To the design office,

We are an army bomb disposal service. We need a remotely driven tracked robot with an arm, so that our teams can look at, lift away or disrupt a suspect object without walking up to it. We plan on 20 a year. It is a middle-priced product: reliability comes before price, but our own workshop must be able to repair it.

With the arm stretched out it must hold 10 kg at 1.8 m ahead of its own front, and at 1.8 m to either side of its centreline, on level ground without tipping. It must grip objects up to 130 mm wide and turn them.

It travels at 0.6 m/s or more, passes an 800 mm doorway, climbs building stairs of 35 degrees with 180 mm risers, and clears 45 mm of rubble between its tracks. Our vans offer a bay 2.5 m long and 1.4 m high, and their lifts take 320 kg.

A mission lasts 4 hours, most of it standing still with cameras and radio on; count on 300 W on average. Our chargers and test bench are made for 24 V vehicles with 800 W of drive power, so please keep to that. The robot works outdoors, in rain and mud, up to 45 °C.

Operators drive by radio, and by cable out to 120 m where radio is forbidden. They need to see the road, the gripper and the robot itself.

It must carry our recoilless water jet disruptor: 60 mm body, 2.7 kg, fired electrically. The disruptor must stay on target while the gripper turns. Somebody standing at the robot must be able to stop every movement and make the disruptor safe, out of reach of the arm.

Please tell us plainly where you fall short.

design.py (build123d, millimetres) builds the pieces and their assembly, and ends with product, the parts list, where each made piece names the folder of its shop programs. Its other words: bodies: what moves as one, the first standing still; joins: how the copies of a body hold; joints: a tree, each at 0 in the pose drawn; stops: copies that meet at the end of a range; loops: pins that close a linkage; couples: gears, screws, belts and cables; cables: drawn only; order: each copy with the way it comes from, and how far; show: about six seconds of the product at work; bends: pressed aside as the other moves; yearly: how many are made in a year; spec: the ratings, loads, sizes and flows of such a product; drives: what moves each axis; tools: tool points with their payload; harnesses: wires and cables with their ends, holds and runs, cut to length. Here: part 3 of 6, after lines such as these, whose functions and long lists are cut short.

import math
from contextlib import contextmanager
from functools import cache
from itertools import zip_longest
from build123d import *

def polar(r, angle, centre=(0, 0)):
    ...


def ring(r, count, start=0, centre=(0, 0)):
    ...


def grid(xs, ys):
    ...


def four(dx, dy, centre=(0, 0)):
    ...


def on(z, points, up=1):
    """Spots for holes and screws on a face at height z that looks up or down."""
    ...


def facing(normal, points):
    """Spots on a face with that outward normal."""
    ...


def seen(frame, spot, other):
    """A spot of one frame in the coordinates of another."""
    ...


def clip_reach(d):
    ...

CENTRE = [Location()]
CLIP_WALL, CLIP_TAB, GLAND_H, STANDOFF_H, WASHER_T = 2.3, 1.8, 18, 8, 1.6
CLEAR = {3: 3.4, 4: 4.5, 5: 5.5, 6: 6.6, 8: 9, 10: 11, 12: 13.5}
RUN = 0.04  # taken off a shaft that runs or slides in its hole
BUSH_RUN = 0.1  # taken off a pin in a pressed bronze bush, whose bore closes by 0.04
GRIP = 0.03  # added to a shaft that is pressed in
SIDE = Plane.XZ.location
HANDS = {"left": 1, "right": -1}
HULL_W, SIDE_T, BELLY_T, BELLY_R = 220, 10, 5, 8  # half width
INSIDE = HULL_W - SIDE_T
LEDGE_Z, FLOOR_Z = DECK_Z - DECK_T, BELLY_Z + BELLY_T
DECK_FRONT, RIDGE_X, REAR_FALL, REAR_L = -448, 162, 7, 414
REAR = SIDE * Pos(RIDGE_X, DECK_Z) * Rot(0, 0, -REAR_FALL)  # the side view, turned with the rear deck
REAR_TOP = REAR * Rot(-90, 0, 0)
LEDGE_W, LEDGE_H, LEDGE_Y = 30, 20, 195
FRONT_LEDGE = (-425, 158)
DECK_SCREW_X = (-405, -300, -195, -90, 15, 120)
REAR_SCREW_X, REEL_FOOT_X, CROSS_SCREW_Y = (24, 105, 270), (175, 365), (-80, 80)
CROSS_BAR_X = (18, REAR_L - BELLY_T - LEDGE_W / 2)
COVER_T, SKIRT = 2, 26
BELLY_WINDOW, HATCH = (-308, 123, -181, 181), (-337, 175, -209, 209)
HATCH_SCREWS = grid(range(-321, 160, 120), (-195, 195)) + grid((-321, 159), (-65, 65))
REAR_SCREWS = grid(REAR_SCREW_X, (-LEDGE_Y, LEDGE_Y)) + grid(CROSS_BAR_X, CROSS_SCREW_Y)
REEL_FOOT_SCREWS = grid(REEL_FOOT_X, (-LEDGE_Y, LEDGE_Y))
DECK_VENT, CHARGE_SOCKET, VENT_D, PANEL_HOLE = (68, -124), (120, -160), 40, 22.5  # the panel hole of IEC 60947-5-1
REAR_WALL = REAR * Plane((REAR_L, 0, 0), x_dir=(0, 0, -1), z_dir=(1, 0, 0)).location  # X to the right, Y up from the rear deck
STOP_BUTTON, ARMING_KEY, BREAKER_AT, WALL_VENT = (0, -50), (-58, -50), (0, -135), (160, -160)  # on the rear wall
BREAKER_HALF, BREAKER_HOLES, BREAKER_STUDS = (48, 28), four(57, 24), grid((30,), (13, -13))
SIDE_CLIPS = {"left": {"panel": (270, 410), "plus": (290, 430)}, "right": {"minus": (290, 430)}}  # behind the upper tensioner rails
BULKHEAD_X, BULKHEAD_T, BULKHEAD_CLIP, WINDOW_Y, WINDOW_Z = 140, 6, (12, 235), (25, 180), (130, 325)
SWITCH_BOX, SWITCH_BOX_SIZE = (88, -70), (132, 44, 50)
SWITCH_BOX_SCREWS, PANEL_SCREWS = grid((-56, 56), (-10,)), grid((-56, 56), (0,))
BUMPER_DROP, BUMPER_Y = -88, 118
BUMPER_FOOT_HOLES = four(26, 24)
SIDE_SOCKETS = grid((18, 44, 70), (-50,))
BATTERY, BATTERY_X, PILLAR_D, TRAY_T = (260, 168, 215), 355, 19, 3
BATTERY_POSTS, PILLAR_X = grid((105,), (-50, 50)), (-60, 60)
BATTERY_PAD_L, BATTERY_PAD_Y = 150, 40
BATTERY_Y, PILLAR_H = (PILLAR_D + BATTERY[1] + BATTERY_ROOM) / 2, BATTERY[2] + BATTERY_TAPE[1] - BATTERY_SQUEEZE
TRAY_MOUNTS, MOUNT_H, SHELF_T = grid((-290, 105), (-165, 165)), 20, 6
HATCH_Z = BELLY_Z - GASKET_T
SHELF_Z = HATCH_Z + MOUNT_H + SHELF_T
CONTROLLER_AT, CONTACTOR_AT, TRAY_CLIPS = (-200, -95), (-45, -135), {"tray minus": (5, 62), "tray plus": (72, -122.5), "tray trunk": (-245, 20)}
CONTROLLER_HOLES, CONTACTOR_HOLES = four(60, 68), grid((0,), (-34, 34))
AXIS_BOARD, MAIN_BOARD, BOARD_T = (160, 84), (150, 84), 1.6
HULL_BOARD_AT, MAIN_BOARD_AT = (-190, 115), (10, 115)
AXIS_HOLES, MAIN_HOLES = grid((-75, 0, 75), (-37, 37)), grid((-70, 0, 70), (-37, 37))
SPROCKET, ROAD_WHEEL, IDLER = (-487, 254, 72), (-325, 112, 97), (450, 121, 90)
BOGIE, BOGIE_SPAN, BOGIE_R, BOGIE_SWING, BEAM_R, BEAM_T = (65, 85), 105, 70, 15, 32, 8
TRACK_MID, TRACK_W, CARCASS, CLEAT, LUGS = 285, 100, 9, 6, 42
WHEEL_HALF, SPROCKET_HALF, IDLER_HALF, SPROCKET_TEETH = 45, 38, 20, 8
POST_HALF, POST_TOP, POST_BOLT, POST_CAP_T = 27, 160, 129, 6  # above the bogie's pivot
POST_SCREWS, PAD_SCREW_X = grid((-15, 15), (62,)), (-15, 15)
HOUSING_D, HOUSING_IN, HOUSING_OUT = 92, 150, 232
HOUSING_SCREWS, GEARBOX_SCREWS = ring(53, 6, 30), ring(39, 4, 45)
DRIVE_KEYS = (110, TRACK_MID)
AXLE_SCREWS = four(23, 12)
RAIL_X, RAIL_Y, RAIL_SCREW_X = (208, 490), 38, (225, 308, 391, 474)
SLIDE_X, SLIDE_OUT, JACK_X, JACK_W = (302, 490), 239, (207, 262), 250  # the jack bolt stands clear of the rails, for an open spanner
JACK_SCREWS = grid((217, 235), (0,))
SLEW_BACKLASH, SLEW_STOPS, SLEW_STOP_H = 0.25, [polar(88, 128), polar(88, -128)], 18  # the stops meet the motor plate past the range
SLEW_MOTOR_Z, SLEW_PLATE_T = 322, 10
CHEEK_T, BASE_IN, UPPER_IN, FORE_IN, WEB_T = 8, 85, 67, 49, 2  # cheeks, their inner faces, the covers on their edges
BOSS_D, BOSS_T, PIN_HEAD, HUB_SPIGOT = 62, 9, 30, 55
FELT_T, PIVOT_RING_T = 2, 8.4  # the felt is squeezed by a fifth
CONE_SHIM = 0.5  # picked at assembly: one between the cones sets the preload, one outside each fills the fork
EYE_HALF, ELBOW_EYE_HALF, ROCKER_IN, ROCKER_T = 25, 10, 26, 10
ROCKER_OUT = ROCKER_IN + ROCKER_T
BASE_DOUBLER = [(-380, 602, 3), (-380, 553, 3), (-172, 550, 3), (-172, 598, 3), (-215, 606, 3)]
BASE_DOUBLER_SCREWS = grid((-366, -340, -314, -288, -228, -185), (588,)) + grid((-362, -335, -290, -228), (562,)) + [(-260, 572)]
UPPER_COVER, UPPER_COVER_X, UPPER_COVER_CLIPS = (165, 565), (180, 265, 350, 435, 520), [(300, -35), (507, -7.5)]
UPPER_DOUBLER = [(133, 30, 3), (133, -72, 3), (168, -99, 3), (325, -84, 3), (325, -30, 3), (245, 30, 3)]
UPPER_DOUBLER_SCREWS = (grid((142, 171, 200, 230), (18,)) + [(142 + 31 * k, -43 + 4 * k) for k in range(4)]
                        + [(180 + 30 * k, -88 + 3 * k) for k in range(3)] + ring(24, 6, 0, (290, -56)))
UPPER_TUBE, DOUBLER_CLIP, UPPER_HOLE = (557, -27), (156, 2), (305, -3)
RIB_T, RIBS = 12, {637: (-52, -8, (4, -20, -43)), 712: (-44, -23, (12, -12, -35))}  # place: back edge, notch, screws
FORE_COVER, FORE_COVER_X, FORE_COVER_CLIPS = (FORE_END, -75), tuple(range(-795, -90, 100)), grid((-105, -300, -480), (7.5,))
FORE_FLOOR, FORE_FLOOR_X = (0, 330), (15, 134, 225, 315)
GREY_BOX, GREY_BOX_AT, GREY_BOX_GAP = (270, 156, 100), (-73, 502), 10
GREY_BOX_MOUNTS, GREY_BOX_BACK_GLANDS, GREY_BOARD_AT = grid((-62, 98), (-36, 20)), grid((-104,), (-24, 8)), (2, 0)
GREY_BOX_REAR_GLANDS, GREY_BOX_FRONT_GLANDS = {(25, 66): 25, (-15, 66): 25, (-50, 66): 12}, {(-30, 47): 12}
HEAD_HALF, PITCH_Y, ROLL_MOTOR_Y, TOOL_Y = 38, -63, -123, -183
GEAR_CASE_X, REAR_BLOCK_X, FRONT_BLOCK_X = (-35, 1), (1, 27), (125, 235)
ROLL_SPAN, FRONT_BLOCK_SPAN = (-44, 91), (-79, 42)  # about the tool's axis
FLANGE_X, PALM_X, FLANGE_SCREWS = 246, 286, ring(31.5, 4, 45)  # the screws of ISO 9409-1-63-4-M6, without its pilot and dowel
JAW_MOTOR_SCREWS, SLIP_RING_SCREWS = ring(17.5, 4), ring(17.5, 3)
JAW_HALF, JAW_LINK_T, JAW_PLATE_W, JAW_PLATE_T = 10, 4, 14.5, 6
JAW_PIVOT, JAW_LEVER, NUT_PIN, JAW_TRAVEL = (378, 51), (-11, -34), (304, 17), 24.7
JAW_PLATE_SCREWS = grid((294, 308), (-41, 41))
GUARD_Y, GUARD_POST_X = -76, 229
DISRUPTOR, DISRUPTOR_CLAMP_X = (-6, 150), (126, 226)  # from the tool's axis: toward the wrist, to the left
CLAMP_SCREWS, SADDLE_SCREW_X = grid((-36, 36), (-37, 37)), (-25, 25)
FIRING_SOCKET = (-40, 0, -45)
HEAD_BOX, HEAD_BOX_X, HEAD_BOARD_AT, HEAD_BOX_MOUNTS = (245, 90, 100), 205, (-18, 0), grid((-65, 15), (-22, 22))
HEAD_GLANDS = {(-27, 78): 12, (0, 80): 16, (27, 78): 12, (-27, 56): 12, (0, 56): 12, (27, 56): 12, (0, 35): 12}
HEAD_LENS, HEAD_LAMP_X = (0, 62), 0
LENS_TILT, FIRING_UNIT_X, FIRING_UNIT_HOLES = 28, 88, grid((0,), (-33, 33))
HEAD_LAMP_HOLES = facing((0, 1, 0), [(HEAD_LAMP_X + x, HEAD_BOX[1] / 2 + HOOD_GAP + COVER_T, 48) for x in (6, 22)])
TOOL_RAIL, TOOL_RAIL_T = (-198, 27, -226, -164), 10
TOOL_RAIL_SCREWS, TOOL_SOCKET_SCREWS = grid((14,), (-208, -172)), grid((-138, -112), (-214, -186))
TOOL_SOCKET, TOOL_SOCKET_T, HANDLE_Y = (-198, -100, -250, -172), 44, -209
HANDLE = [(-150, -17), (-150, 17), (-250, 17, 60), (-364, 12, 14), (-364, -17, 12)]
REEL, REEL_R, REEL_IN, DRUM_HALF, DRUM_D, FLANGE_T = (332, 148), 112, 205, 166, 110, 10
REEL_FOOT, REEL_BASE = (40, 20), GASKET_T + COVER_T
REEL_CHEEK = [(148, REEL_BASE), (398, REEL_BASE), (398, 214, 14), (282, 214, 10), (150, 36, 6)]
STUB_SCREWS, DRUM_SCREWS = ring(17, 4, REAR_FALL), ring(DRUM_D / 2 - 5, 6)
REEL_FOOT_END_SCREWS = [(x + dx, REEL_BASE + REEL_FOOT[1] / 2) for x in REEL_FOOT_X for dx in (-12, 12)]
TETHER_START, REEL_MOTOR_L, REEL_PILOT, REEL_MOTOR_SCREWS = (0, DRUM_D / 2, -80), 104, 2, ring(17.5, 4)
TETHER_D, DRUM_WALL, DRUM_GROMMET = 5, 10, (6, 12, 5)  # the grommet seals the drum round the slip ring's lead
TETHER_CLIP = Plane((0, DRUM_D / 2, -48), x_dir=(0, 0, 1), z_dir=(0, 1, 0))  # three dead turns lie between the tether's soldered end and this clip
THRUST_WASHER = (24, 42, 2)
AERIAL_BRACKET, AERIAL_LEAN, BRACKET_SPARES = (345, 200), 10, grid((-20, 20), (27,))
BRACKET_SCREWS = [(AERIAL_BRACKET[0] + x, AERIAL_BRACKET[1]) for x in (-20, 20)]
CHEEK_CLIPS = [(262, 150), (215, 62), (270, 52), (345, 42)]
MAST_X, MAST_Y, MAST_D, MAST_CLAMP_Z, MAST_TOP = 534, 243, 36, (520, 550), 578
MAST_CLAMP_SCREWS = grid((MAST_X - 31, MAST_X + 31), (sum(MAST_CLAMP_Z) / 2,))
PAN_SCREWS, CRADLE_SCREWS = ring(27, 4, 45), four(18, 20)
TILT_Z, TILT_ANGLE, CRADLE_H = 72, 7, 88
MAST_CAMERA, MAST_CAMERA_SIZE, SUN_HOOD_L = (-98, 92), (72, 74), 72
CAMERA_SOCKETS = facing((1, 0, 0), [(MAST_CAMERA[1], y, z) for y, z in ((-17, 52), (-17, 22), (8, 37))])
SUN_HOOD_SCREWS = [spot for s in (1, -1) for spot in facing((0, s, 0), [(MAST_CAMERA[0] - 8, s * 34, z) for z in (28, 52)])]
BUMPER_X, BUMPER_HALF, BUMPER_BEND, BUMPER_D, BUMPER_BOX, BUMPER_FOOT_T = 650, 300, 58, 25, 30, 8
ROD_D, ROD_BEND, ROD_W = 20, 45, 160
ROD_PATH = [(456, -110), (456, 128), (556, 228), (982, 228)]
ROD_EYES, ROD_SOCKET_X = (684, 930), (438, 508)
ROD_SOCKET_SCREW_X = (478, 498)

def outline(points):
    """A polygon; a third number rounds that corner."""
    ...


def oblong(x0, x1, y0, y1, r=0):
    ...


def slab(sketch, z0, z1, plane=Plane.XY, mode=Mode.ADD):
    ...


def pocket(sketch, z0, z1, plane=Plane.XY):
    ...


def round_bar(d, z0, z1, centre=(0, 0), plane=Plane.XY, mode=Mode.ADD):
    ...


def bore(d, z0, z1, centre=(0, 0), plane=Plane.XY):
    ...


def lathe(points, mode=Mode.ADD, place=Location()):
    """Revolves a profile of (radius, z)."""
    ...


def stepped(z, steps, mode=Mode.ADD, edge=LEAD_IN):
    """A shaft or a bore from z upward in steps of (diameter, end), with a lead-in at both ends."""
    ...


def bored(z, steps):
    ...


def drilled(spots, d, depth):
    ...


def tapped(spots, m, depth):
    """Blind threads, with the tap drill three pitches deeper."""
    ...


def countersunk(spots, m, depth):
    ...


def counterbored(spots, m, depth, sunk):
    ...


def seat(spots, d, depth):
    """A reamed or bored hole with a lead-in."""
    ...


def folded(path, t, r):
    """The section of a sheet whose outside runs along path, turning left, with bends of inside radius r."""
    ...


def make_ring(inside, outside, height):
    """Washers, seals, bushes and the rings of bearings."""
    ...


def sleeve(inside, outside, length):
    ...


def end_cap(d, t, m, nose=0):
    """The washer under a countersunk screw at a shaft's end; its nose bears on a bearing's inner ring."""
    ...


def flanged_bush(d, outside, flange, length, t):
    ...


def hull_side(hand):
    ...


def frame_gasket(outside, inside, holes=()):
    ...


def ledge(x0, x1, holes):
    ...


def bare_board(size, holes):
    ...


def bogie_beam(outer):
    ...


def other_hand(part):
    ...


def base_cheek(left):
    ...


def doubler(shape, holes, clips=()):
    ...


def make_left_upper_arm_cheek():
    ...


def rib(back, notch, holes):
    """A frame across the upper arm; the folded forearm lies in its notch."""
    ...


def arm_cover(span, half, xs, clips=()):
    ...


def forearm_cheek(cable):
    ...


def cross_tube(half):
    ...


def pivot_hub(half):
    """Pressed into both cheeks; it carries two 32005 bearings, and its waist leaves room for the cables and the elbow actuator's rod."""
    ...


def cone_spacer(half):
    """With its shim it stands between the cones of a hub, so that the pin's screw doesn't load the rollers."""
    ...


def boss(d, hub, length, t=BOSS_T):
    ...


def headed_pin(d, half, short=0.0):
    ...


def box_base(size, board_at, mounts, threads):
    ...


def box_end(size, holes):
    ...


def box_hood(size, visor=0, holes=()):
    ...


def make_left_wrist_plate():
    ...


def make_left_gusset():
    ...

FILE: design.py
@cache
def make_palm_plate():
    with BuildPart() as plate:
        half = [(PALM_X + 0.5, 52), (318, 54, 20), (364, 78, 12), (396, 70, 12)]
        slab(outline([(p[0], -p[1], *p[2:]) for p in half] + half[::-1]), 0, JAW_PLATE_T)
        countersunk(on(JAW_PLATE_T, JAW_PLATE_SCREWS), 5, JAW_PLATE_T)
        countersunk(on(JAW_PLATE_T, grid(JAW_PIVOT[:1], (-JAW_PIVOT[1], JAW_PIVOT[1]))), 6, JAW_PLATE_T)
    return plate.part


@cache
def make_jaw_pivot():
    with BuildPart() as pin:
        stepped(-JAW_PLATE_W, [(12 - BUSH_RUN, JAW_PLATE_W)])
        bore(6, -JAW_PLATE_W, JAW_PLATE_W)
    return pin.part


# ---------------------------------------------------------------- what the head carries
@cache
def make_guard_post():
    top = GUARD_Y - TOOL_Y - FRONT_BLOCK_SPAN[1]
    with BuildPart() as post:
        slab(outline([(0, -35), (9, -35), (9, -12, 5), (top + 7, -8, 6), (top + 7, 8, 6), (9, 12, 5), (9, 35), (0, 35)]), -6, 6)
        bore(CLEAR[6], -6, 6, (top, 0))
        drilled(facing((1, 0, 0), [(9, y, 0) for y in (-28, 28)]), CLEAR[5], 9)
    return post.part


def clamp_half(saddle):
    """Half of the split clamp round the disruptor, which lies along Z; the halves stand 2 apart."""
    half = (DISRUPTOR_CLAMP_X[1] - DISRUPTOR_CLAMP_X[0]) / 2
    height = DISRUPTOR[1] - HEAD_HALF
    with BuildPart() as block:
        if saddle:
            slab(outline([(-44, 1), (44, 1), (44, 22, 4), (13, 39, 15), (13, height), (-13, height), (-13, 39, 15), (-44, 22, 4)]), -half, half)
            tapped(facing((0, -1, 0), [(y, 1, x) for x, y in CLAMP_SCREWS]), 6, 12)
            counterbored(facing((0, -1, 0), [(0, 20, x) for x in SADDLE_SCREW_X]), 8, height - 20, 24)
        else:
            slab(outline([(-44, 1), (44, 1), (44, 24, 2), (26, 24, 12), (13, 37, 20), (-13, 37, 20), (-26, 24, 12), (-44, 24, 2)]), -half, half)
            drilled(facing((0, 1, 0), [(y, 24, x) for x, y in CLAMP_SCREWS]), CLEAR[6], 23)
        bore(60, -half, half)
    return block.part


@cache
def make_disruptor():
    with BuildPart() as tool:  # the outside of a bought tool
        lathe([(0, -105), (14, -105), (20, -125), (33, -125, 6), (33, -74), (30, -73), (30, -69), (34, -68), (34, -22), (30, -18), (30, 240), (0, 240)])
        drilled(on(-125, ring(34, 18), -1), 5, 36)  # the flutes of the cap round the counter jet
        drilled(facing((-1, 0, 0), [(-34, 0, FIRING_SOCKET[2])]), 18, 1.5)
        round_bar(12, FIRING_SOCKET[0], 0, FIRING_SOCKET[1:], Plane.YZ)
    return tool.part


@cache
def make_disruptor_nozzle():
    with BuildPart() as tool:
        lathe([(0, 240), (38, 240, 3), (38, 274, 3), (26, 276), (24, 385), (21, 387), (21, 462), (14, 470), (0, 470)])
    return tool.part


@cache
def make_head_camera():
    with BuildPart() as camera:
        slab(oblong(-22, 22, -22, 22, 3), -36, 0)
        round_bar(34, 0, 10)
        with Locations((0, 0, 10)):
            Sphere(15)
        lathe([(0, 8), (8, 8), (8, 18), (6.5, 18), (6.5, 16), (0, 17)], place=Pos(0, 0, 10) * Rot(LENS_TILT, 0, 0))
        drilled(on(0, four(17, 17)), 4, 9)
    return camera.part


@cache
def make_firing_unit():
    with BuildPart() as unit:
        slab(oblong(-18, 18, -39, 39, 4), 0, 3)
        slab(oblong(-18, 18, -27, 27, 2), 3, 27)
        drilled(on(3, FIRING_UNIT_HOLES), CLEAR[4], 3)
    return unit.part


@cache
def make_tool_rail():
    with BuildPart() as rail:
        slab(oblong(*TOOL_RAIL, 5), 0, TOOL_RAIL_T)
        pocket(oblong(-92, -6, -211, -179, 12), 0, TOOL_RAIL_T)
        drilled(on(TOOL_RAIL_T, TOOL_RAIL_SCREWS + TOOL_SOCKET_SCREWS), CLEAR[6], TOOL_RAIL_T)
    return rail.part


@cache
def make_tool_socket():
    with BuildPart() as socket:
        slab(oblong(*TOOL_SOCKET, 8), -TOOL_SOCKET_T, 0)
        pocket(outline([(-210, HANDLE_Y - 17), (-146, HANDLE_Y - 17, 4), (-146, HANDLE_Y + 17, 4), (-210, HANDLE_Y + 17)]), -30.4, 0)
        tapped(on(0, TOOL_SOCKET_SCREWS), 6, 17)
        drilled(facing((0, -1, 0), [(-180, TOOL_SOCKET[2], -15)]), 8, HANDLE_Y - 17 - TOOL_SOCKET[2])
    return socket.part


@cache
def make_tool_handle():
    with BuildPart() as handle:
        slab(outline(HANDLE), -30, 0)
    return handle.part


@cache
def make_clamp_knob():
    with BuildPart() as knob:
        stepped(0, [(8, 27), (14, 32), (32, 42)])
        drilled(on(42, ring(19, 6)), 12, 10)
    return knob.part


# ---------------------------------------------------------------- reel, mast and bumper
@cache
def make_reel_foot():
    width, height = REEL_FOOT
    with BuildPart() as bar:
        slab(oblong(-width / 2, width / 2, -REEL_IN, REEL_IN), 0, height)
        drilled(on(height, grid((0,), (-LEDGE_Y, LEDGE_Y))), CLEAR[6], height)
        for s in (1, -1):
            tapped(facing((0, s, 0), [(x, s * REEL_IN, height / 2) for x in (-12, 12)]), 6, 14)
    return bar.part


def reel_cheek(mast):
    with BuildPart() as cheek:
        slab(outline(REEL_CHEEK), 0, CHEEK_T)
        countersunk(on(CHEEK_T, REEL_FOOT_END_SCREWS), 6, CHEEK_T)
        countersunk(on(CHEEK_T, [(REEL[0] + x, REEL[1] + y) for x, y in STUB_SCREWS]), 5, CHEEK_T)
        if mast:
            bore(12.5, 0, CHEEK_T, REEL)
            drilled(on(CHEEK_T, [seen(SIDE, p, REAR) for p in MAST_CLAMP_SCREWS]), 6, CHEEK_T)
            drilled(on(CHEEK_T, CHEEK_CLIPS), 5, CHEEK_T)
        else:
            bore(12.5, 0, CHEEK_T, (REEL[0] - 2, REEL[1] - 33))
            drilled(on(CHEEK_T, BRACKET_SCREWS), 6, CHEEK_T)
    return cheek.part


@cache
def make_reel_drum():
    with BuildPart() as drum:
        round_bar(DRUM_D, -DRUM_HALF, DRUM_HALF)
        bore(DRUM_D - 2 * DRUM_WALL, -DRUM_HALF, DRUM_HALF)
        drilled(facing((0, 1, 0), [TETHER_START]), DRUM_GROMMET[1], 12)
        drilled([TETHER_CLIP.location], 5, DRUM_WALL + 1)
        tapped(on(DRUM_HALF, DRUM_SCREWS) + on(-DRUM_HALF, DRUM_SCREWS, -1), 5, 10)
    return drum.part


def reel_flange(motor):
    with BuildPart() as flange:
        round_bar(2 * REEL_R, 0, FLANGE_T)
        seat(on(FLANGE_T, [(0, 0)]), 23, FLANGE_T)
        countersunk(on(FLANGE_T, DRUM_SCREWS), 5, FLANGE_T)
        if motor:
            countersunk(on(FLANGE_T, REEL_MOTOR_SCREWS), 4, FLANGE_T)
        else:
            drilled(on(FLANGE_T, SLIP_RING_SCREWS), 4, FLANGE_T)
    return flange.part


@cache
def make_reel_motor():
    with BuildPart() as motor:
        stepped(-REEL_MOTOR_L, [(42, 0), (23 - RUN, REEL_PILOT - 0.2)])
        bore(14.4, -20, REEL_PILOT)
        drilled(on(0, REEL_MOTOR_SCREWS), 4, 8)
    return motor.part


@cache
def make_reel_stub():
    nose = DRUM_HALF + REEL_PILOT + 0.5
    with BuildPart() as stub:
        stepped(nose, [(20 - RUN, DRUM_HALF + FLANGE_T + THRUST_WASHER[2] + 0.2), (48, REEL_IN)])
        bored(nose, [(12, REEL_IN)])
        pocket(oblong(0, 7.8, -2, 2), nose, REEL_IN)  # DIN 6885 keyway for 4 x 4
        tapped(on(REEL_IN, ring(17, 4)), 5, 10)
    return stub.part


@cache
def make_tether():
    with BuildPart() as coil:  # the turns of the outer layer
        turns = 22
        crest = [(98 if k % 2 else 93, (k / turns - 1) * (DRUM_HALF - 0.5)) for k in range(2 * turns + 1)]
        lathe([(DRUM_D / 2, crest[0][1]), *crest, (DRUM_D / 2, crest[-1][1])])
        pocket(oblong(-17, 7, -7, 7), -1, 11, TETHER_CLIP)  # one turn runs through the clip and the others lie over it
        round_bar(TETHER_D, -8, 8, (-clip_reach(TETHER_D), TETHER_D / 2 + CLIP_WALL), Plane(TETHER_CLIP.location * SIDE))
    return coil.part


@cache
def make_aerial_bracket():
    with BuildPart() as block:
        slab(outline([(-30, -10, 3), (30, -10, 3), (30, 36, 3), (16, 46), polar(32, 180 - AERIAL_LEAN, (16, 46)), (-30, 36, 3)]), 0, 20)
        drilled(on(20, grid((-20, 20), (0,))), CLEAR[6], 20)
        tapped([aerial_seat()], 10, 16)
        drilled(on(20, BRACKET_SPARES), 6, 20)
    return block.part


def aerial_seat():
    return Pos(*polar(16, 180 - AERIAL_LEAN, (16, 46)), 10) * Rot(0, 0, -AERIAL_LEAN) * Rot(-90, 0, 0)


@cache
def make_video_transmitter():
    with BuildPart() as base:
        lathe([(0, -14), (5, -14), (5, 0), (12, 0), (17, 14), (17, 44), (13, 56), (0, 56)])
    return base.part


@cache
def make_video_aerial():
    with BuildPart() as radome:
        lathe([(0, 56), (21, 56, 3), (21, 216, 5), (0, 216)])
    return radome.part


@cache
def make_mast_clamp():
    back, height = REEL_IN + CHEEK_T - MAST_Y, MAST_CLAMP_Z[1] - MAST_CLAMP_Z[0]
    with BuildPart() as clamp:
        slab(outline([(-39, back), (39, back), (39, -6, 2), (23, -6, 2.5), (23, 16, 8), (12, 23, 2.5), (12, 39, 2), (-12, 39, 2), (-12, 23, 2.5),
                      (-23, 16, 8), (-23, -6, 2.5), (-39, -6, 2)]), 0, height)
        bored(0, [(MAST_D, height)])
        pocket(oblong(-2.5, 2.5, 0, 40), 0, height)
        drilled(facing((0, 1, 0), [(x - MAST_X, -6, height / 2) for x, _ in MAST_CLAMP_SCREWS]), CLEAR[6], -6 - back)
        drilled(facing((1, 0, 0), [(12, 31, height / 2)]), CLEAR[6], 10)
        drilled(facing((-1, 0, 0), [(-12, 31, height / 2)]), 6, 10)
    return clamp.part


@cache
def make_mast():
    with BuildPart() as post:
        stepped(MAST_CLAMP_Z[0] - MAST_TOP, [(MAST_D - RUN, MAST_CLAMP_Z[1] - MAST_TOP), (42, -6), (68, 0)])
        bored(MAST_CLAMP_Z[0] - MAST_TOP, [(24, 0)])
        drilled(on(0, PAN_SCREWS), CLEAR[5], 6)
    return post.part


@cache
def make_pan_base():
    with BuildPart() as base:
        stepped(0, [(66, 17), (30, 40)])
        drilled(on(0, PAN_SCREWS, -1), 5, 10)
    return base.part


@cache
def make_pan_housing():
    with BuildPart() as housing:
        slab(outline([(-48, 17.3, 3), (42, 17.3, 3), (44, 70, 20), (52, 100, 20), (30, 132, 25), (-36, 132, 25), (-60, 100, 20), (-50, 70, 20)]), -38, 38, Plane.XZ)
        fillet(housing.edges().filter_by(Plane.XZ), 2.5)
        round_bar(34, 40, 66, (0, TILT_Z + 4), Plane.YZ)
        round_bar(7, 66, 80, (0, TILT_Z + 4), Plane.YZ)
        bore(30.1, 17, 40.2)
        for s in (1, -1):
            drilled(facing((0, s, 0), [(0, s * 38, TILT_Z)]), 20.1, 12)
    return housing.part


@cache
def make_tilt_cradle():
    with BuildPart() as cradle:
        slab(oblong(-28, 28, -43, 43), CRADLE_H - 5, CRADLE_H)
        for s in (1, -1):
            slab(outline([(-15, -18, 13), (15, -18, 13), (28, CRADLE_H), (-28, CRADLE_H)]), *sorted((s * 38.3, s * 43)), Plane.XZ)
            round_bar(20, *sorted((s * 27, s * 46)), plane=Plane.XZ)
        drilled(on(CRADLE_H, CRADLE_SCREWS), 5, 5)
    return cradle.part


@cache
def make_mast_camera():
    (x0, x1), (width, height) = MAST_CAMERA, MAST_CAMERA_SIZE
    with BuildPart() as camera:
        slab(oblong(-width / 2, width / 2, 0, height, 6), x0, x1, Plane.YZ)
        slab(oblong(-32, 32, 4, height - 4, 5), x0 - 16, x0, Plane.YZ)
        lathe([(0, 0), (24, 0), (24, 14), (20, 14), (20, 10), (0, 12)], place=Pos(x0 - 16, 0, height / 2) * Rot(0, -90, 0))
        slab(oblong(-width / 2 - 2, width / 2 + 2, -11, height + 1, 7), x0 + 22, x0 + 52, Plane.YZ)  # the strap of its lamp
        lathe([(0, 0), (18, 0, 4), (20, 36), (29, 44), (29, 62), (25, 62), (25, 58), (0, 58)], place=Pos(x0 + 44, 0, -24) * Rot(0, -100, 0))
        drilled(CAMERA_SOCKETS, 12, 9)
        drilled([spot * Pos(0, 0, -2) for spot in SUN_HOOD_SCREWS], 4, 8)
        counterbored(on(height, CRADLE_SCREWS), 5, height, height - 40)
    return camera.part


@cache
def make_sun_hood():
    with BuildPart() as hood:
        top = MAST_CAMERA_SIZE[1] - 1.5
        slab(folded([(34, 18), (34, top), (-34, top), (-34, 18)], COVER_T, 3), MAST_CAMERA[0] - SUN_HOOD_L, MAST_CAMERA[0] - 0.5, Plane.YZ)
        drilled(SUN_HOOD_SCREWS, 4.8, COVER_T)
    return hood.part


def tube(points, bend, d, wall):
    with BuildPart() as bent:
        with BuildLine() as path:
            FilletPolyline(*points, radius=bend)
        with BuildSketch(Plane(origin=(*points[0], 0), z_dir=Vector(points[1]) - Vector(points[0]))):
            Circle(d / 2)
            Circle(d / 2 - wall, mode=Mode.SUBTRACT)
        sweep(path=path.wire())
    return bent.part


@cache
def make_bumper_hoop():
    end, turn, back = BUMPER_Y + BUMPER_BOX / 2, BUMPER_HALF - BUMPER_BEND, -2 * BUMPER_BEND
    with BuildPart() as hoop:
        with BuildLine() as path:
            Line((back, -end), (back, -turn))
            ThreePointArc((back, -turn), (back / 2, -BUMPER_HALF), (0, -turn))
            Line((0, -turn), (0, turn))
            ThreePointArc((0, turn), (back / 2, BUMPER_HALF), (back, turn))
            Line((back, turn), (back, end))
        with BuildSketch(Plane(origin=(back, -end, 0), z_dir=(0, -1, 0))):
            Circle(BUMPER_D / 2)
            Circle(BUMPER_D / 2 - 2, mode=Mode.SUBTRACT)
        sweep(path=path.wire())
    return hoop.part


@cache
def make_bumper_arm():
    half = BUMPER_BOX / 2
    with BuildPart() as arm:
        slab(oblong(-half, half, -half, half, 4), REAR_L + BUMPER_FOOT_T, BUMPER_X - 4, Plane.YZ)
        pocket(oblong(2 - half, half - 2, 2 - half, half - 2, 2), REAR_L, BUMPER_X, Plane.YZ)
        bore(BUMPER_D, -half, half, (BUMPER_X, 0))
        drilled(on(half, grid(ROD_SOCKET_SCREW_X, (0,))), CLEAR[6], BUMPER_BOX)
    return arm.part


@cache
def make_bumper_foot():
    with BuildPart() as foot:
        slab(oblong(-38, 38, -36, 36, 6), 0, BUMPER_FOOT_T)
        drilled(on(BUMPER_FOOT_T, BUMPER_FOOT_HOLES), CLEAR[8], BUMPER_FOOT_T)
    return foot.part


@cache
def make_rod_socket():
    with BuildPart() as block:
        inner = BUMPER_Y + BUMPER_BOX / 2
        slab(oblong(*ROD_SOCKET_X, -ROD_W - 18, -inner, 3), -15, 15)
        seat(on(15, [(ROD_PATH[0][0], -ROD_W)]), ROD_D + 0.3, 30)
        tapped(facing((0, 1, 0), [(x, -inner, 0) for x in ROD_SOCKET_SCREW_X]), 6, 12)
        drilled(facing((0, -1, 0), [(ROD_PATH[0][0], -ROD_W - 18, 0)]), CLEAR[6], 18)
        drilled(facing((0, 1, 0), [(ROD_PATH[0][0], -inner, 0)]), 6, ROD_W - inner)
    return block.part


@cache
def make_trailing_rod():
    with BuildPart() as rod:
        add(tube(ROD_PATH, ROD_BEND, ROD_D, 2))
        drilled(facing((0, 1, 0), [(x, ROD_PATH[-1][1] + ROD_D / 2, 0) for x in ROD_EYES]), CLEAR[6], ROD_D)
        drilled(on(ROD_D / 2, [(ROD_PATH[0][0], BUMPER_DROP)]), CLEAR[6], ROD_D)
    return rod.part


@cache
def make_tube_plug():
    with BuildPart() as plug:
        stepped(-12, [(ROD_D - 4 + 2 * GRIP, 0), (ROD_D, 4)], edge=1.5)
    return plug.part


@cache
def make_tether_eye():
    with BuildPart() as eye:
        stepped(-30, [(6, 0), (14, 6)])
        with Locations(Pos(0, 0, 16) * Rot(0, 90, 0)):
            Torus(11, 3)
    return eye.part


# ---------------------------------------------------------------- the pieces of each family
def make_left_hull_side():
    return hull_side("left")


def make_right_hull_side():
    return hull_side("right")


def make_front_ledge():
    return ledge(*FRONT_LEDGE, DECK_SCREW_X)


def make_rear_ledge():
    return ledge(3, REAR_L - BELLY_T, REAR_SCREW_X + REEL_FOOT_X)


def make_cross_bar():
    return ledge(LEDGE_W - INSIDE, INSIDE - LEDGE_W, CROSS_SCREW_Y)


def make_hatch_gasket():
    return frame_gasket((*HATCH, 14), (*BELLY_WINDOW, 12), HATCH_SCREWS)


def make_switch_gasket():
    return frame_gasket((-52, 52, -22, 22, 5.5), (-46, 46, -17, 17, 8))


def make_rear_gasket():
    return frame_gasket((0.5, REAR_L - 8, 1 - HULL_W, HULL_W - 1), (33, 379, -180, 180, 5), REAR_SCREWS + REEL_FOOT_SCREWS)


def make_axis_board():
    return bare_board(AXIS_BOARD, AXIS_HOLES)


def make_main_board():
    return bare_board(MAIN_BOARD, MAIN_HOLES)


def make_sprocket_cap():
    return end_cap(50, 9, 10)


def make_wheel_cap():
    return end_cap(45, 7, 8, nose=27)


def make_wheel_spacer():
    return sleeve(20.2, 27, 2 * WHEEL_HALF - 28)


def make_idler_spacer():
    return sleeve(20.2, 27, 2 * IDLER_HALF - 20)


def make_outer_bogie_beam():
    return bogie_beam(True)


def make_inner_bogie_beam():
    return bogie_beam(False)


def make_bogie_bush():
    return flanged_bush(25, 30, 38, 22, 1.8)


def make_slew_stop():
    return sleeve(CLEAR[8], 20, SLEW_STOP_H)


def make_slew_motor_pillar():
    return sleeve(9, 20, LEDGE_Z - SLEW_MOTOR_Z - SLEW_PLATE_T)


def make_left_base_cheek():
    return base_cheek(True)


def make_right_base_cheek():
    return other_hand(base_cheek(False))


def make_base_doubler():
    return doubler(BASE_DOUBLER, BASE_DOUBLER_SCREWS)


def make_right_upper_arm_cheek():
    return other_hand(make_left_upper_arm_cheek())


def make_upper_arm_doubler():
    return doubler(UPPER_DOUBLER, UPPER_DOUBLER_SCREWS, [DOUBLER_CLIP])


def make_lower_rib():
    return rib(*RIBS[637])

def make_upper_rib():
    return rib(*RIBS[712])


def make_upper_arm_cover():
    return arm_cover(UPPER_COVER, UPPER_IN, UPPER_COVER_X, UPPER_COVER_CLIPS)


def make_left_forearm_cheek():
    return forearm_cheek(False)


def make_right_forearm_cheek():
    return other_hand(forearm_cheek(True))


def make_forearm_cover():
    return arm_cover(FORE_COVER, FORE_IN, FORE_COVER_X, FORE_COVER_CLIPS)


def make_forearm_floor():
    return arm_cover(FORE_FLOOR, FORE_IN, FORE_FLOOR_X)


def make_upper_arm_cross_tube():
    return cross_tube(UPPER_IN)


def make_forearm_cross_tube():
    return cross_tube(FORE_IN)


def make_shoulder_hub():
    return pivot_hub(UPPER_IN)


def make_elbow_hub():
    return pivot_hub(FORE_IN)


def make_pivot_ring():
    return boss(25, 33, BOSS_T + 1 - CONE_SHIM, PIVOT_RING_T)


def make_shoulder_cone_spacer():
    return cone_spacer(UPPER_IN)


def make_elbow_cone_spacer():
    return cone_spacer(FORE_IN)


def make_base_boss():
    return boss(20, 36, BASE_IN - ROCKER_OUT - 1.2)


def make_short_boss():
    return boss(20, 36, UPPER_IN - ROCKER_OUT - ROCKER_T - 2.2)


def make_forearm_boss():
    return boss(20, 36, FORE_IN - ELBOW_EYE_HALF - 1.2)


def make_felt_seal():
    return make_ring(36, 54, FELT_T)


def make_shoulder_pin():
    return headed_pin(25, BASE_IN, 0.5)


def make_elbow_pin():
    return headed_pin(25, UPPER_IN, 0.5)


def make_base_pin():
    return headed_pin(20, BASE_IN)


def make_upper_arm_pin():
    return headed_pin(20, UPPER_IN)


def make_forearm_pin():
    return headed_pin(20, FORE_IN)


def make_pin_cap():
    return end_cap(PIN_HEAD - RUN, CHEEK_T, 8)


def make_eye_spacer():
    return sleeve(20.3, 30, 11.8)


def make_grey_box_base():
    return box_base(GREY_BOX, GREY_BOARD_AT, GREY_BOX_MOUNTS, dict.fromkeys(GREY_BOX_BACK_GLANDS, 16))


def make_grey_box_aft_end():
    return box_end(GREY_BOX, GREY_BOX_REAR_GLANDS)


def make_grey_box_fore_end():
    return box_end(GREY_BOX, GREY_BOX_FRONT_GLANDS)


def make_grey_box_hood():
    return box_hood(GREY_BOX)


def make_box_spacer():
    return sleeve(CLEAR[6], 16, GREY_BOX_GAP)


def make_right_wrist_plate():
    return other_hand(make_left_wrist_plate())


def make_seal_sleeve():
    return sleeve(30.1, 35, 5)


def make_right_gusset():
    return other_hand(make_left_gusset())


def make_roll_tube():
    return sleeve(62, 70 - RUN, FRONT_BLOCK_X[0] - REAR_BLOCK_X[1] + 6)


def make_roll_pinion_cap():
    return end_cap(20, 4, 4)


def make_jaw_screw_stop():
    return end_cap(18, 4, 4)


def make_jaw_bush():
    return flanged_bush(12, 16, 22, 9, 4.3)


def make_disruptor_saddle():
    return clamp_half(True)


def make_disruptor_clamp():
    return clamp_half(False)


def make_head_box_base():
    return box_base(HEAD_BOX, HEAD_BOARD_AT, HEAD_BOX_MOUNTS, {(FIRING_UNIT_X + x, y): 4 for x, y in FIRING_UNIT_HOLES})


def make_head_box_front_end():
    return box_end(HEAD_BOX, {HEAD_LENS: 34.5} | dict.fromkeys(four(17, 17, HEAD_LENS), CLEAR[4]))


def make_head_box_rear_end():
    return box_end(HEAD_BOX, HEAD_GLANDS)


def make_head_box_hood():
    return box_hood(HEAD_BOX, 20, HEAD_LAMP_HOLES)


def make_left_reel_cheek():
    return reel_cheek(False)


def make_right_reel_cheek():
    return other_hand(reel_cheek(True))


def make_reel_flange():
    return reel_flange(False)


def make_reel_motor_flange():
    return reel_flange(True)


# ---------------------------------------------------------------- places, bodies and order of assembly
PLACES, BODIES, JOINS, STEPS = {}, {}, [], [[]]
JOINTS, LOOPS, COUPLES, DRIVES, STOPS, BENDS, HOLDS = [], [], [], [], [], [], {}
SCREW_NAMES = {"ISO4762": "Cap screw", "ISO10642": "Countersunk screw", "ISO7380": "Button screw", "ISO4017": "Hexagon bolt", "ISO4026": "Set screw"}
CAP, SUNK, BUTTON, HEX, GRUB = SCREW_NAMES
ACROSS, LIFT = [0, -1, 0], [0, 0, 350]


def point(place, x=0, y=0, z=0):
    return [round(v, 3) for v in (place * Pos(x, y, z)).position]


def toward(place, x=0, y=0, z=1):
    return [round(v, 6) + 0 for v in (place * Pos(x, y, z)).position - place.position]


def at(frame, spot, w=0, s=1, turn=0):
    """A place on the left (s = 1) or right (s = -1) of a link, with Z pointing outward."""
    return frame * Pos(*spot[:2], s * w) * Rot(0, 0, turn) * Rot(0 if s > 0 else 180, 0, 0)


def place_of(copy):
    piece, _, number = copy.rpartition("-")
    return PLACES[piece][int(number) - 1]


def copy_of(body, piece, place):
    PLACES.setdefault(piece, []).append(place)
    BODIES.setdefault(body, []).append(f"{piece}-{len(PLACES[piece])}")
    return BODIES[body][-1]


def step(*copies, way=None, **words):
    """A step of the assembly; unless told otherwise, the piece comes from its own +Z."""
    if "path" not in words and "in_place" not in words:
        words = {"from": way or toward(place_of(copies[0])), "travel": 150, **words}
    STEPS[-1].append({"put": list(copies), **words})


def join(how, copy, *others):
    JOINS.extend([copy, other, how] for other in others)


def put(body, piece, place, press=None, weld=(), glue=None, **words):
    copy = copy_of(body, piece, place)
    step(copy, **words)
    join("weld", copy, *weld)
    if press or glue:
        join("press" if press else "glue", copy, press or glue)
    return copy


def screws(body, kind, m, length, frame, spots, lift=0, beyond=None):
    """Screws at the spots of a frame; lift is the way from a spot up to the face under the head, beyond their way out of a box.

    Thread lock holds the screws and seals the threads that pass a wall; the hexagon bolts have lock nuts.
    """
    ways = {}
    for spot in spots:
        place = frame * spot * Pos(0, 0, lift)
        ways.setdefault(tuple(toward(place)), []).append(copy_of(body, f"{SCREW_NAMES[kind]} M{m}x{length}" + ", thread lock" * (kind != HEX), place))
    for way, copies in ways.items():
        step(*copies, **{"path": [[v * (length + 34) for v in way], beyond]} if beyond else {"travel": length + 20})
    return [copy for copies in ways.values() for copy in copies]


def bearing(size, place, inner, outer, **words):
    """Both rings of a bearing; inner and outer are each a body and the copy that the ring is pressed to, if any."""
    rings = []
    for name, (body, fit) in (("inner", inner), ("outer", outer)):
        rings.append(copy_of(body, f"Bearing {size} {name} ring", place))
        if fit:
            join("press", rings[-1], fit)
    step(*rings, **words)
    return rings


def clip(name, body, place, d=8, through=0, beyond=None):
    """A P-clip on a tapped hole, or with a nut behind a sheet of thickness through."""
    copy = put(body, f"P-clip {d}", place, travel=30)
    screws(body, BUTTON, 5, 12 if through else 8, place, CENTRE, CLIP_TAB, beyond)
    if through:
        put(body, "Nut M5", place * on(-through, [(0, 0)], -1)[0], travel=30)
    HOLDS[name] = {"by": copy, "at": point(place, -clip_reach(d), 0, d / 2 + CLIP_WALL), "along": toward(place, 0, 1, 0)}


def gland(name, body, place, m=16):
    piece, grip = ("Conduit gland M25", 26) if m == 25 else (f"Cable gland M{m}", 13)
    HOLDS[name] = {"by": put(body, piece, place, travel=30), "at": point(place, z=grip), "along": toward(place)}


@contextmanager
def group(name, way=None, **words):
    """Steps that are done aside; the group then goes in as one."""
    STEPS.append([])
    yield
    steps = STEPS.pop()
    STEPS[-1].append({"group": name, "steps": steps})
    step("@" + name, way=way, **words)


def hinge(name, parent, body, place, axis=None, **words):
    JOINTS.append({"name": name, "type": "hinge", "on": parent, "moves": body, "at": point(place), "axis": axis or ACROSS, **words})


def slide(name, parent, body, place, **words):
    JOINTS.append({"name": name, "type": "slide", "on": parent, "moves": body, "at": point(place), "axis": toward(place, 1, 0, 0), **words})


def drive(joint, by, rated, peak, speed, brake=True):
    DRIVES.append({"joint": joint, "by": by, "rated": rated, "peak": peak, "speed": speed, "brake": brake})


def fit_board(body, piece, place, holes):
    """A board on standoffs; place lies on the face that carries them."""
    step(*[copy_of(body, "Standoff", place * spot) for spot in on(0, holes)], travel=30)
    board = put(body, piece, place * Pos(0, 0, STANDOFF_H))
    screws(body, BUTTON, 3, 6, place, on(STANDOFF_H + BOARD_T, holes))
    return board


def weld_hull():
    """TIG welded, then powder coated as one. Machined flanges that close the hull are fitted with flange sealant."""
    belly = put("hull", "Belly", Location())
    nuts = [copy_of("hull", "Clinch nut M6", spot) for spot in on(FLOOR_Z, HATCH_SCREWS)]
    step(*nuts, travel=30)
    for nut in nuts:
        join("press", nut, belly)
    sides = [put("hull", "Left hull side", SIDE * Pos(0, 0, INSIDE), weld=[belly]),
             put("hull", "Right hull side", SIDE * Pos(0, 0, -HULL_W), weld=[belly], way=[0, 1, 0])]
    wall = put("hull", "Bulkhead", Plane.YZ.offset(BULKHEAD_X).location, weld=[belly, *sides], way=[0, 0, 1], travel=350)
    put("hull", "Battery tray", Pos(BATTERY_X, 0, FLOOR_Z), weld=[belly], travel=350)
    front = [put("hull", "Front ledge", Pos(0, y, LEDGE_Z), weld=[side]) for side, y in zip(sides, (-LEDGE_Y, LEDGE_Y))]
    rear = [put("hull", "Rear ledge", REAR_TOP * Pos(0, y), weld=[side, belly]) for side, y in zip(sides, (-LEDGE_Y, LEDGE_Y))]
    put("hull", "Cross bar", Pos(FRONT_LEDGE[1] - LEDGE_W / 2, 0, LEDGE_Z) * Rot(0, 0, 90), weld=[*front, wall])
    for x, seams in zip(CROSS_BAR_X, (rear, [*rear, belly])):  # the seam along the rear wall is unbroken and ground flush
        put("hull", "Cross bar", REAR_TOP * Pos(x, 0) * Rot(0, 0, 90), weld=seams)


def fit_gasket(piece, place, holes):
    put("hull", piece, place)
    step(*[copy_of("hull", "Spacer ring", place * spot) for spot in on(0, holes)], travel=30)


def fit_electronics():
    """The tray stands on the belly hatch and comes down with it on the loops of its cables; nothing on it is changed in the field."""
    hatch, shelf = Pos(0, 0, HATCH_Z), Pos(0, 0, SHELF_Z)
    with group("electronics", [0, 0, -1]):
        put("hull", "Belly hatch", hatch)
        fit_gasket("Hatch gasket", hatch, HATCH_SCREWS)
        step(*[copy_of("hull", "Rubber mount", hatch * spot) for spot in on(0, TRAY_MOUNTS)])
        screws("hull", BUTTON, 6, 12, hatch, on(-BELLY_T, TRAY_MOUNTS, -1))
        put("hull", "Electronics tray", shelf * Pos(0, 0, -SHELF_T))
        screws("hull", BUTTON, 6, 12, shelf, on(0, TRAY_MOUNTS))
        for piece, centre, holes in (("Traction controller", CONTROLLER_AT, CONTROLLER_HOLES), ("Contactor", CONTACTOR_AT, CONTACTOR_HOLES)):
            put("hull", piece, shelf * Pos(*centre))
            screws("hull", BUTTON, 5, 10, shelf * Pos(*centre), on(4, holes))
        fit_board("hull", "Main board", shelf * Pos(*MAIN_BOARD_AT), MAIN_HOLES)
        fit_board("hull", "Axis board", shelf * Pos(*HULL_BOARD_AT), AXIS_HOLES)
        for name, spot in TRAY_CLIPS.items():
            clip(name, "hull", shelf * Pos(*spot) * Rot(0, 0, 90))
    screws("hull", BUTTON, 6, 16, hatch, on(-BELLY_T, HATCH_SCREWS, -1))
    clip("bulkhead", "hull", facing((-1, 0, 0), [(BULKHEAD_X, *BULKHEAD_CLIP)])[0])


def fit_panel_part(piece, m, place, wall, **way_in):
    put("hull", piece, place, travel=60)
    put("hull", f"Panel nut M{m}", place * on(-wall, [(0, 0)], -1)[0], **way_in)


def fit_rear_wall():
    """What a hand must reach lies behind the reel, where neither turret nor arm comes."""
    for piece, m, spot in (("Stop button", 22, STOP_BUTTON), ("Arming switch", 22, ARMING_KEY), ("Vent", VENT_D, WALL_VENT)):
        fit_panel_part(piece, m, REAR_WALL * Pos(*spot), BELLY_T, path=[toward(REAR_WALL, z=-70), [0, -30, 350]])
    panel = REAR_WALL * Pos(*BREAKER_AT)
    put("hull", "Circuit breaker", panel * Rot(0, 180, 0), way=toward(panel), travel=80)
    screws("hull", BUTTON, 5, 16, panel, on(4, BREAKER_HOLES))
    step(*[copy_of("hull", "Nut M5", panel * spot) for spot in on(-BELLY_T, BREAKER_HOLES, -1)], travel=50)
    for hand, s in HANDS.items():
        for name, xs in SIDE_CLIPS[hand].items():
            for k, x in enumerate(xs, 1):
                clip(f"{name} {k}", "hull", at(SIDE, (x, IDLER[1] + RAIL_Y), -INSIDE, -s, -90 if name == "panel" else 90), beyond=LIFT)


def fit_wheel(body, parent, piece, spacer, middle, w0, w1):
    """A wheel whose inner rings and spacer slide onto the axle, where its end screws clamp them; middle lies on its axis, in the middle of the track."""
    with group(body, toward(middle)):
        wheel = put(body, piece, middle)
        for w, s in ((w0, -1), (w1 - 14, 1)):
            place, way = middle * Pos(0, 0, w), toward(middle, z=s)
            nest = wheel if piece == "Idler" else put(body, "Tolerance ring", place, press=wheel, way=way)
            bearing("6204", place, (parent, None), (body, nest), way=way)
            if s < 0:
                put(parent, spacer, place * Pos(0, 0, 14))
    hinge(body, parent, body, middle)
    return body, wheel


def fit_track_drive(hand, s):
    body, frame = f"{hand} sprocket", at(SIDE, SPROCKET, 0, s)
    motor = copy_of("hull", "Traction motor", frame * Pos(0, 0, HOUSING_IN))
    output = copy_of(body, "Traction motor output", frame * Pos(0, 0, HOUSING_IN))
    step(motor, output, path=[[130, 0, 0], [0, 0, 250]])
    with group(f"{hand} drive", toward(frame), travel=200):
        housing = put("hull", "Drive housing", frame)
        shaft = copy_of(body, "Drive shaft", frame)
        bearing("6206", frame * Pos(0, 0, 208), (body, shaft), ("hull", housing))
        bearing("6206", frame * Pos(0, 0, 156), (body, shaft), ("hull", housing), way=toward(frame, z=-1))
        put("hull", "Shaft seal", frame * Pos(0, 0, HOUSING_OUT - 7), press=housing)
        step(shaft, travel=200)
        put(body, "Circlip 30", frame * Pos(0, 0, 154.5), way=toward(frame, z=-1))
        for z in DRIVE_KEYS:
            put(body, "Key 8x7x50", frame * Pos(11, 0, z) * Rot(0, 90, 0), press=shaft)
    screws("hull", CAP, 6, 20, frame, on(HOUSING_OUT, HOUSING_SCREWS))
    screws("hull", CAP, 6, 80, frame, on(HOUSING_OUT - 14, GEARBOX_SCREWS))
    sprocket = put(body, "Sprocket", frame * Pos(0, 0, TRACK_MID))
    put(body, "Sprocket cap", frame * Pos(0, 0, TRACK_MID + SPROCKET_HALF))
    screws(body, SUNK, 10, 25, frame, CENTRE, TRACK_MID + SPROCKET_HALF + 9)
    hinge(f"{hand} track", "hull", body, frame * Pos(0, 0, TRACK_MID))
    drive(f"{hand} track", [motor, output], 39, 98, 500)
    return sprocket


def fit_bogie(hand, s):
    body, frame = f"{hand} bogie", at(SIDE, BOGIE, 0, s, 0 if s > 0 else 180)
    middle, inward, half = frame * Pos(0, 0, TRACK_MID), toward(frame, z=-1), WHEEL_HALF + 1
    wheels = []
    post = copy_of("hull", "Bogie post", frame)
    hinge(body, "hull", body, middle, range=[-BOGIE_SWING, BOGIE_SWING], holds_by="load")
    with group(body, toward(frame)):
        beam = put(body, "Outer bogie beam", middle * Pos(0, 0, half))
        put(body, "Bogie pivot", middle, press=beam, way=inward)
        with group(f"{hand} post", inward):
            step(post)
            for up in (1, -1):
                put("hull", "Bogie bush", middle * on(up * (WHEEL_HALF - 1), [(0, 0)], up)[0], press=post)
        for name, x in (("front", -s * BOGIE_SPAN), ("rear", s * BOGIE_SPAN)):
            centre = middle * Pos(x, 0)
            put(body, "Bogie axle", centre, way=inward)
            put(body, "Large washer M10", centre * Pos(0, 0, half + BEAM_T))
            screws(body, BUTTON, 10, 25, centre, CENTRE, half + BEAM_T + 2.5)
            put(body, "Shim 20", centre * Pos(0, 0, WHEEL_HALF), way=inward)
            wheels.append(fit_wheel(f"{hand} {name} bogie wheel", body, "Bogie wheel", "Wheel spacer", centre * Rot(180, 0, 0), -WHEEL_HALF, WHEEL_HALF))
            put(body, "Shim 20", centre * Pos(0, 0, -half), way=inward)
        inner = put(body, "Inner bogie beam", middle * Pos(0, 0, -half) * Rot(180, 0, 0))
        screws(body, SUNK, 8, 20, place_of(inner), on(BEAM_T, grid((-BOGIE_SPAN, 0, BOGIE_SPAN), (0,))))
    STOPS.extend({"joint": body, "at": angle, "between": [inner, post]} for angle in (-BOGIE_SWING, BOGIE_SWING))
    screws("hull", CAP, 8, 25, frame, on(INSIDE, POST_SCREWS, -1), beyond=LIFT)
    bolt = middle * Pos(0, POST_BOLT, WHEEL_HALF - 1)
    put("hull", "Post washer", bolt)
    screws("hull", HEX, 12, 140, bolt, CENTRE, 4)
    put("hull", "Nut M12", frame * on(INSIDE, [(0, POST_BOLT)], -1)[0], travel=40)
    top = Pos(BOGIE[0], -s * TRACK_MID, BOGIE[1] + POST_TOP)
    put("hull", "Post cap", top)
    put("hull", "Track skid", top * Pos(0, 0, POST_CAP_T) * SIDE, way=[0, 0, 1])
    step(*[copy_of("hull", "Skid sleeve", top * spot) for spot in on(POST_CAP_T, grid(PAD_SCREW_X, (0,)))])
    screws("hull", CAP, 6, 30, top, on(POST_CAP_T + 12, grid(PAD_SCREW_X, (0,))))
    return wheels


def fit_idler(hand, s):
    frame = at(SIDE, (0, IDLER[1]), 0, s)
    put("hull", "Jack block", frame)
    screws("hull", CAP, 8, 25, frame, on(INSIDE, JACK_SCREWS, -1), beyond=LIFT)
    with group(f"{hand} tensioner", toward(frame)):
        put("hull", "Tensioner slide", frame)
        jack = frame * facing((-1, 0, 0), [(SLIDE_X[0], 0, JACK_W)])[0]
        put("hull", "Nut M10", jack)
        screws("hull", HEX, 10, 80, jack, CENTRE, SLIDE_X[0] - JACK_X[1] - 6.4)
    for turn in (0, 180):
        put("hull", "Tensioner rail", frame * Pos(sum(RAIL_SCREW_X) / 4, 0, HULL_W) * Rot(0, 0, turn))
    screws("hull", SUNK, 6, 25, frame, on(HULL_W + 18, grid(RAIL_SCREW_X, (-RAIL_Y, RAIL_Y))))
    centre = frame * Pos(IDLER[0], 0)
    put("hull", "Idler axle", centre)
    screws("hull", CAP, 8, 25, centre, on(SLIDE_OUT + 12, AXLE_SCREWS))
    wheel = fit_wheel(f"{hand} idler", "hull", "Idler", "Idler spacer", centre * Pos(0, 0, TRACK_MID), -IDLER_HALF, IDLER_HALF + 8)
    fit_wheel_cap(centre * Pos(0, 0, TRACK_MID + IDLER_HALF + 8))
    return wheel


def fit_wheel_cap(place):
    put("hull", "Wheel cap", place)
    screws("hull", SUNK, 8, 20, place, CENTRE, 7)


def fit_road_wheel(hand, s):
    frame = at(SIDE, ROAD_WHEEL, 0, s)
    put("hull", "Road wheel axle", frame)
    screws("hull", CAP, 8, 20, frame, on(INSIDE, AXLE_SCREWS, -1), beyond=LIFT)
    wheel = fit_wheel(f"{hand} road wheel", "hull", "Road wheel", "Wheel spacer", frame * Pos(0, 0, TRACK_MID), -WHEEL_HALF, WHEEL_HALF)
    fit_wheel_cap(frame * Pos(0, 0, TRACK_MID + WHEEL_HALF))
    return wheel


def fit_running_gear():
    wheels = {hand: [fit_road_wheel(hand, s), fit_idler(hand, s), *fit_bogie(hand, s)] for hand, s in HANDS.items()}
    fit_electronics()
    for hand, s in HANDS.items():
        sprocket = fit_track_drive(hand, s)
        track = put("hull", "Track", SIDE * Pos(0, 0, s * TRACK_MID), in_place="wound")
        COUPLES.extend({"follows": joint, "drive": f"{hand} track", "between": [wheel, sprocket], "belt": track} for joint, wheel in wheels[hand])
        BENDS.extend([track, wheel] for _, wheel in wheels[hand][2:])


def fit_batteries():
    floor = Pos(BATTERY_X, 0, FLOOR_Z + TRAY_T)
    step(*[copy_of("hull", "Battery pillar", floor * Pos(x, 0)) for x in PILLAR_X], travel=350)
    screws("hull", BUTTON, 8, 20, floor, on(-TRAY_T - BELLY_T, grid(PILLAR_X, (0,)), -1))
    step(*[copy_of("hull", "Battery", floor * Pos(0, y)) for y in (-BATTERY_Y, BATTERY_Y)], travel=350)
    with group("battery clamp", [0, 0, 1]):
        clamp = put("hull", "Battery clamp", floor * Pos(0, 0, PILLAR_H))
        for spot in on(PILLAR_H, grid((0,), (-BATTERY_PAD_Y, BATTERY_PAD_Y)), -1):
            put("hull", "Battery pad", floor * spot, glue=clamp)
    screws("hull", BUTTON, 8, 16, floor, on(PILLAR_H + SHELF_T, grid(PILLAR_X, (0,))))


def fit_switch_box():
    box = REAR * Pos(*SWITCH_BOX, HULL_W + SWITCH_BOX_SIZE[2] / 2) * Rot(-90, 0, 0)
    put("hull", "Switch box", box, way=ACROSS)
    screws("hull", CAP, 6, 20, REAR * Pos(*SWITCH_BOX), on(INSIDE, SWITCH_BOX_SCREWS, -1), beyond=[80, 0, 150])
    for spot in on(-HULL_W, SIDE_SOCKETS, -1):
        put("hull", "Panel socket", REAR * spot)
        put("hull", "Round plug", REAR * spot * Pos(0, 0, 4))
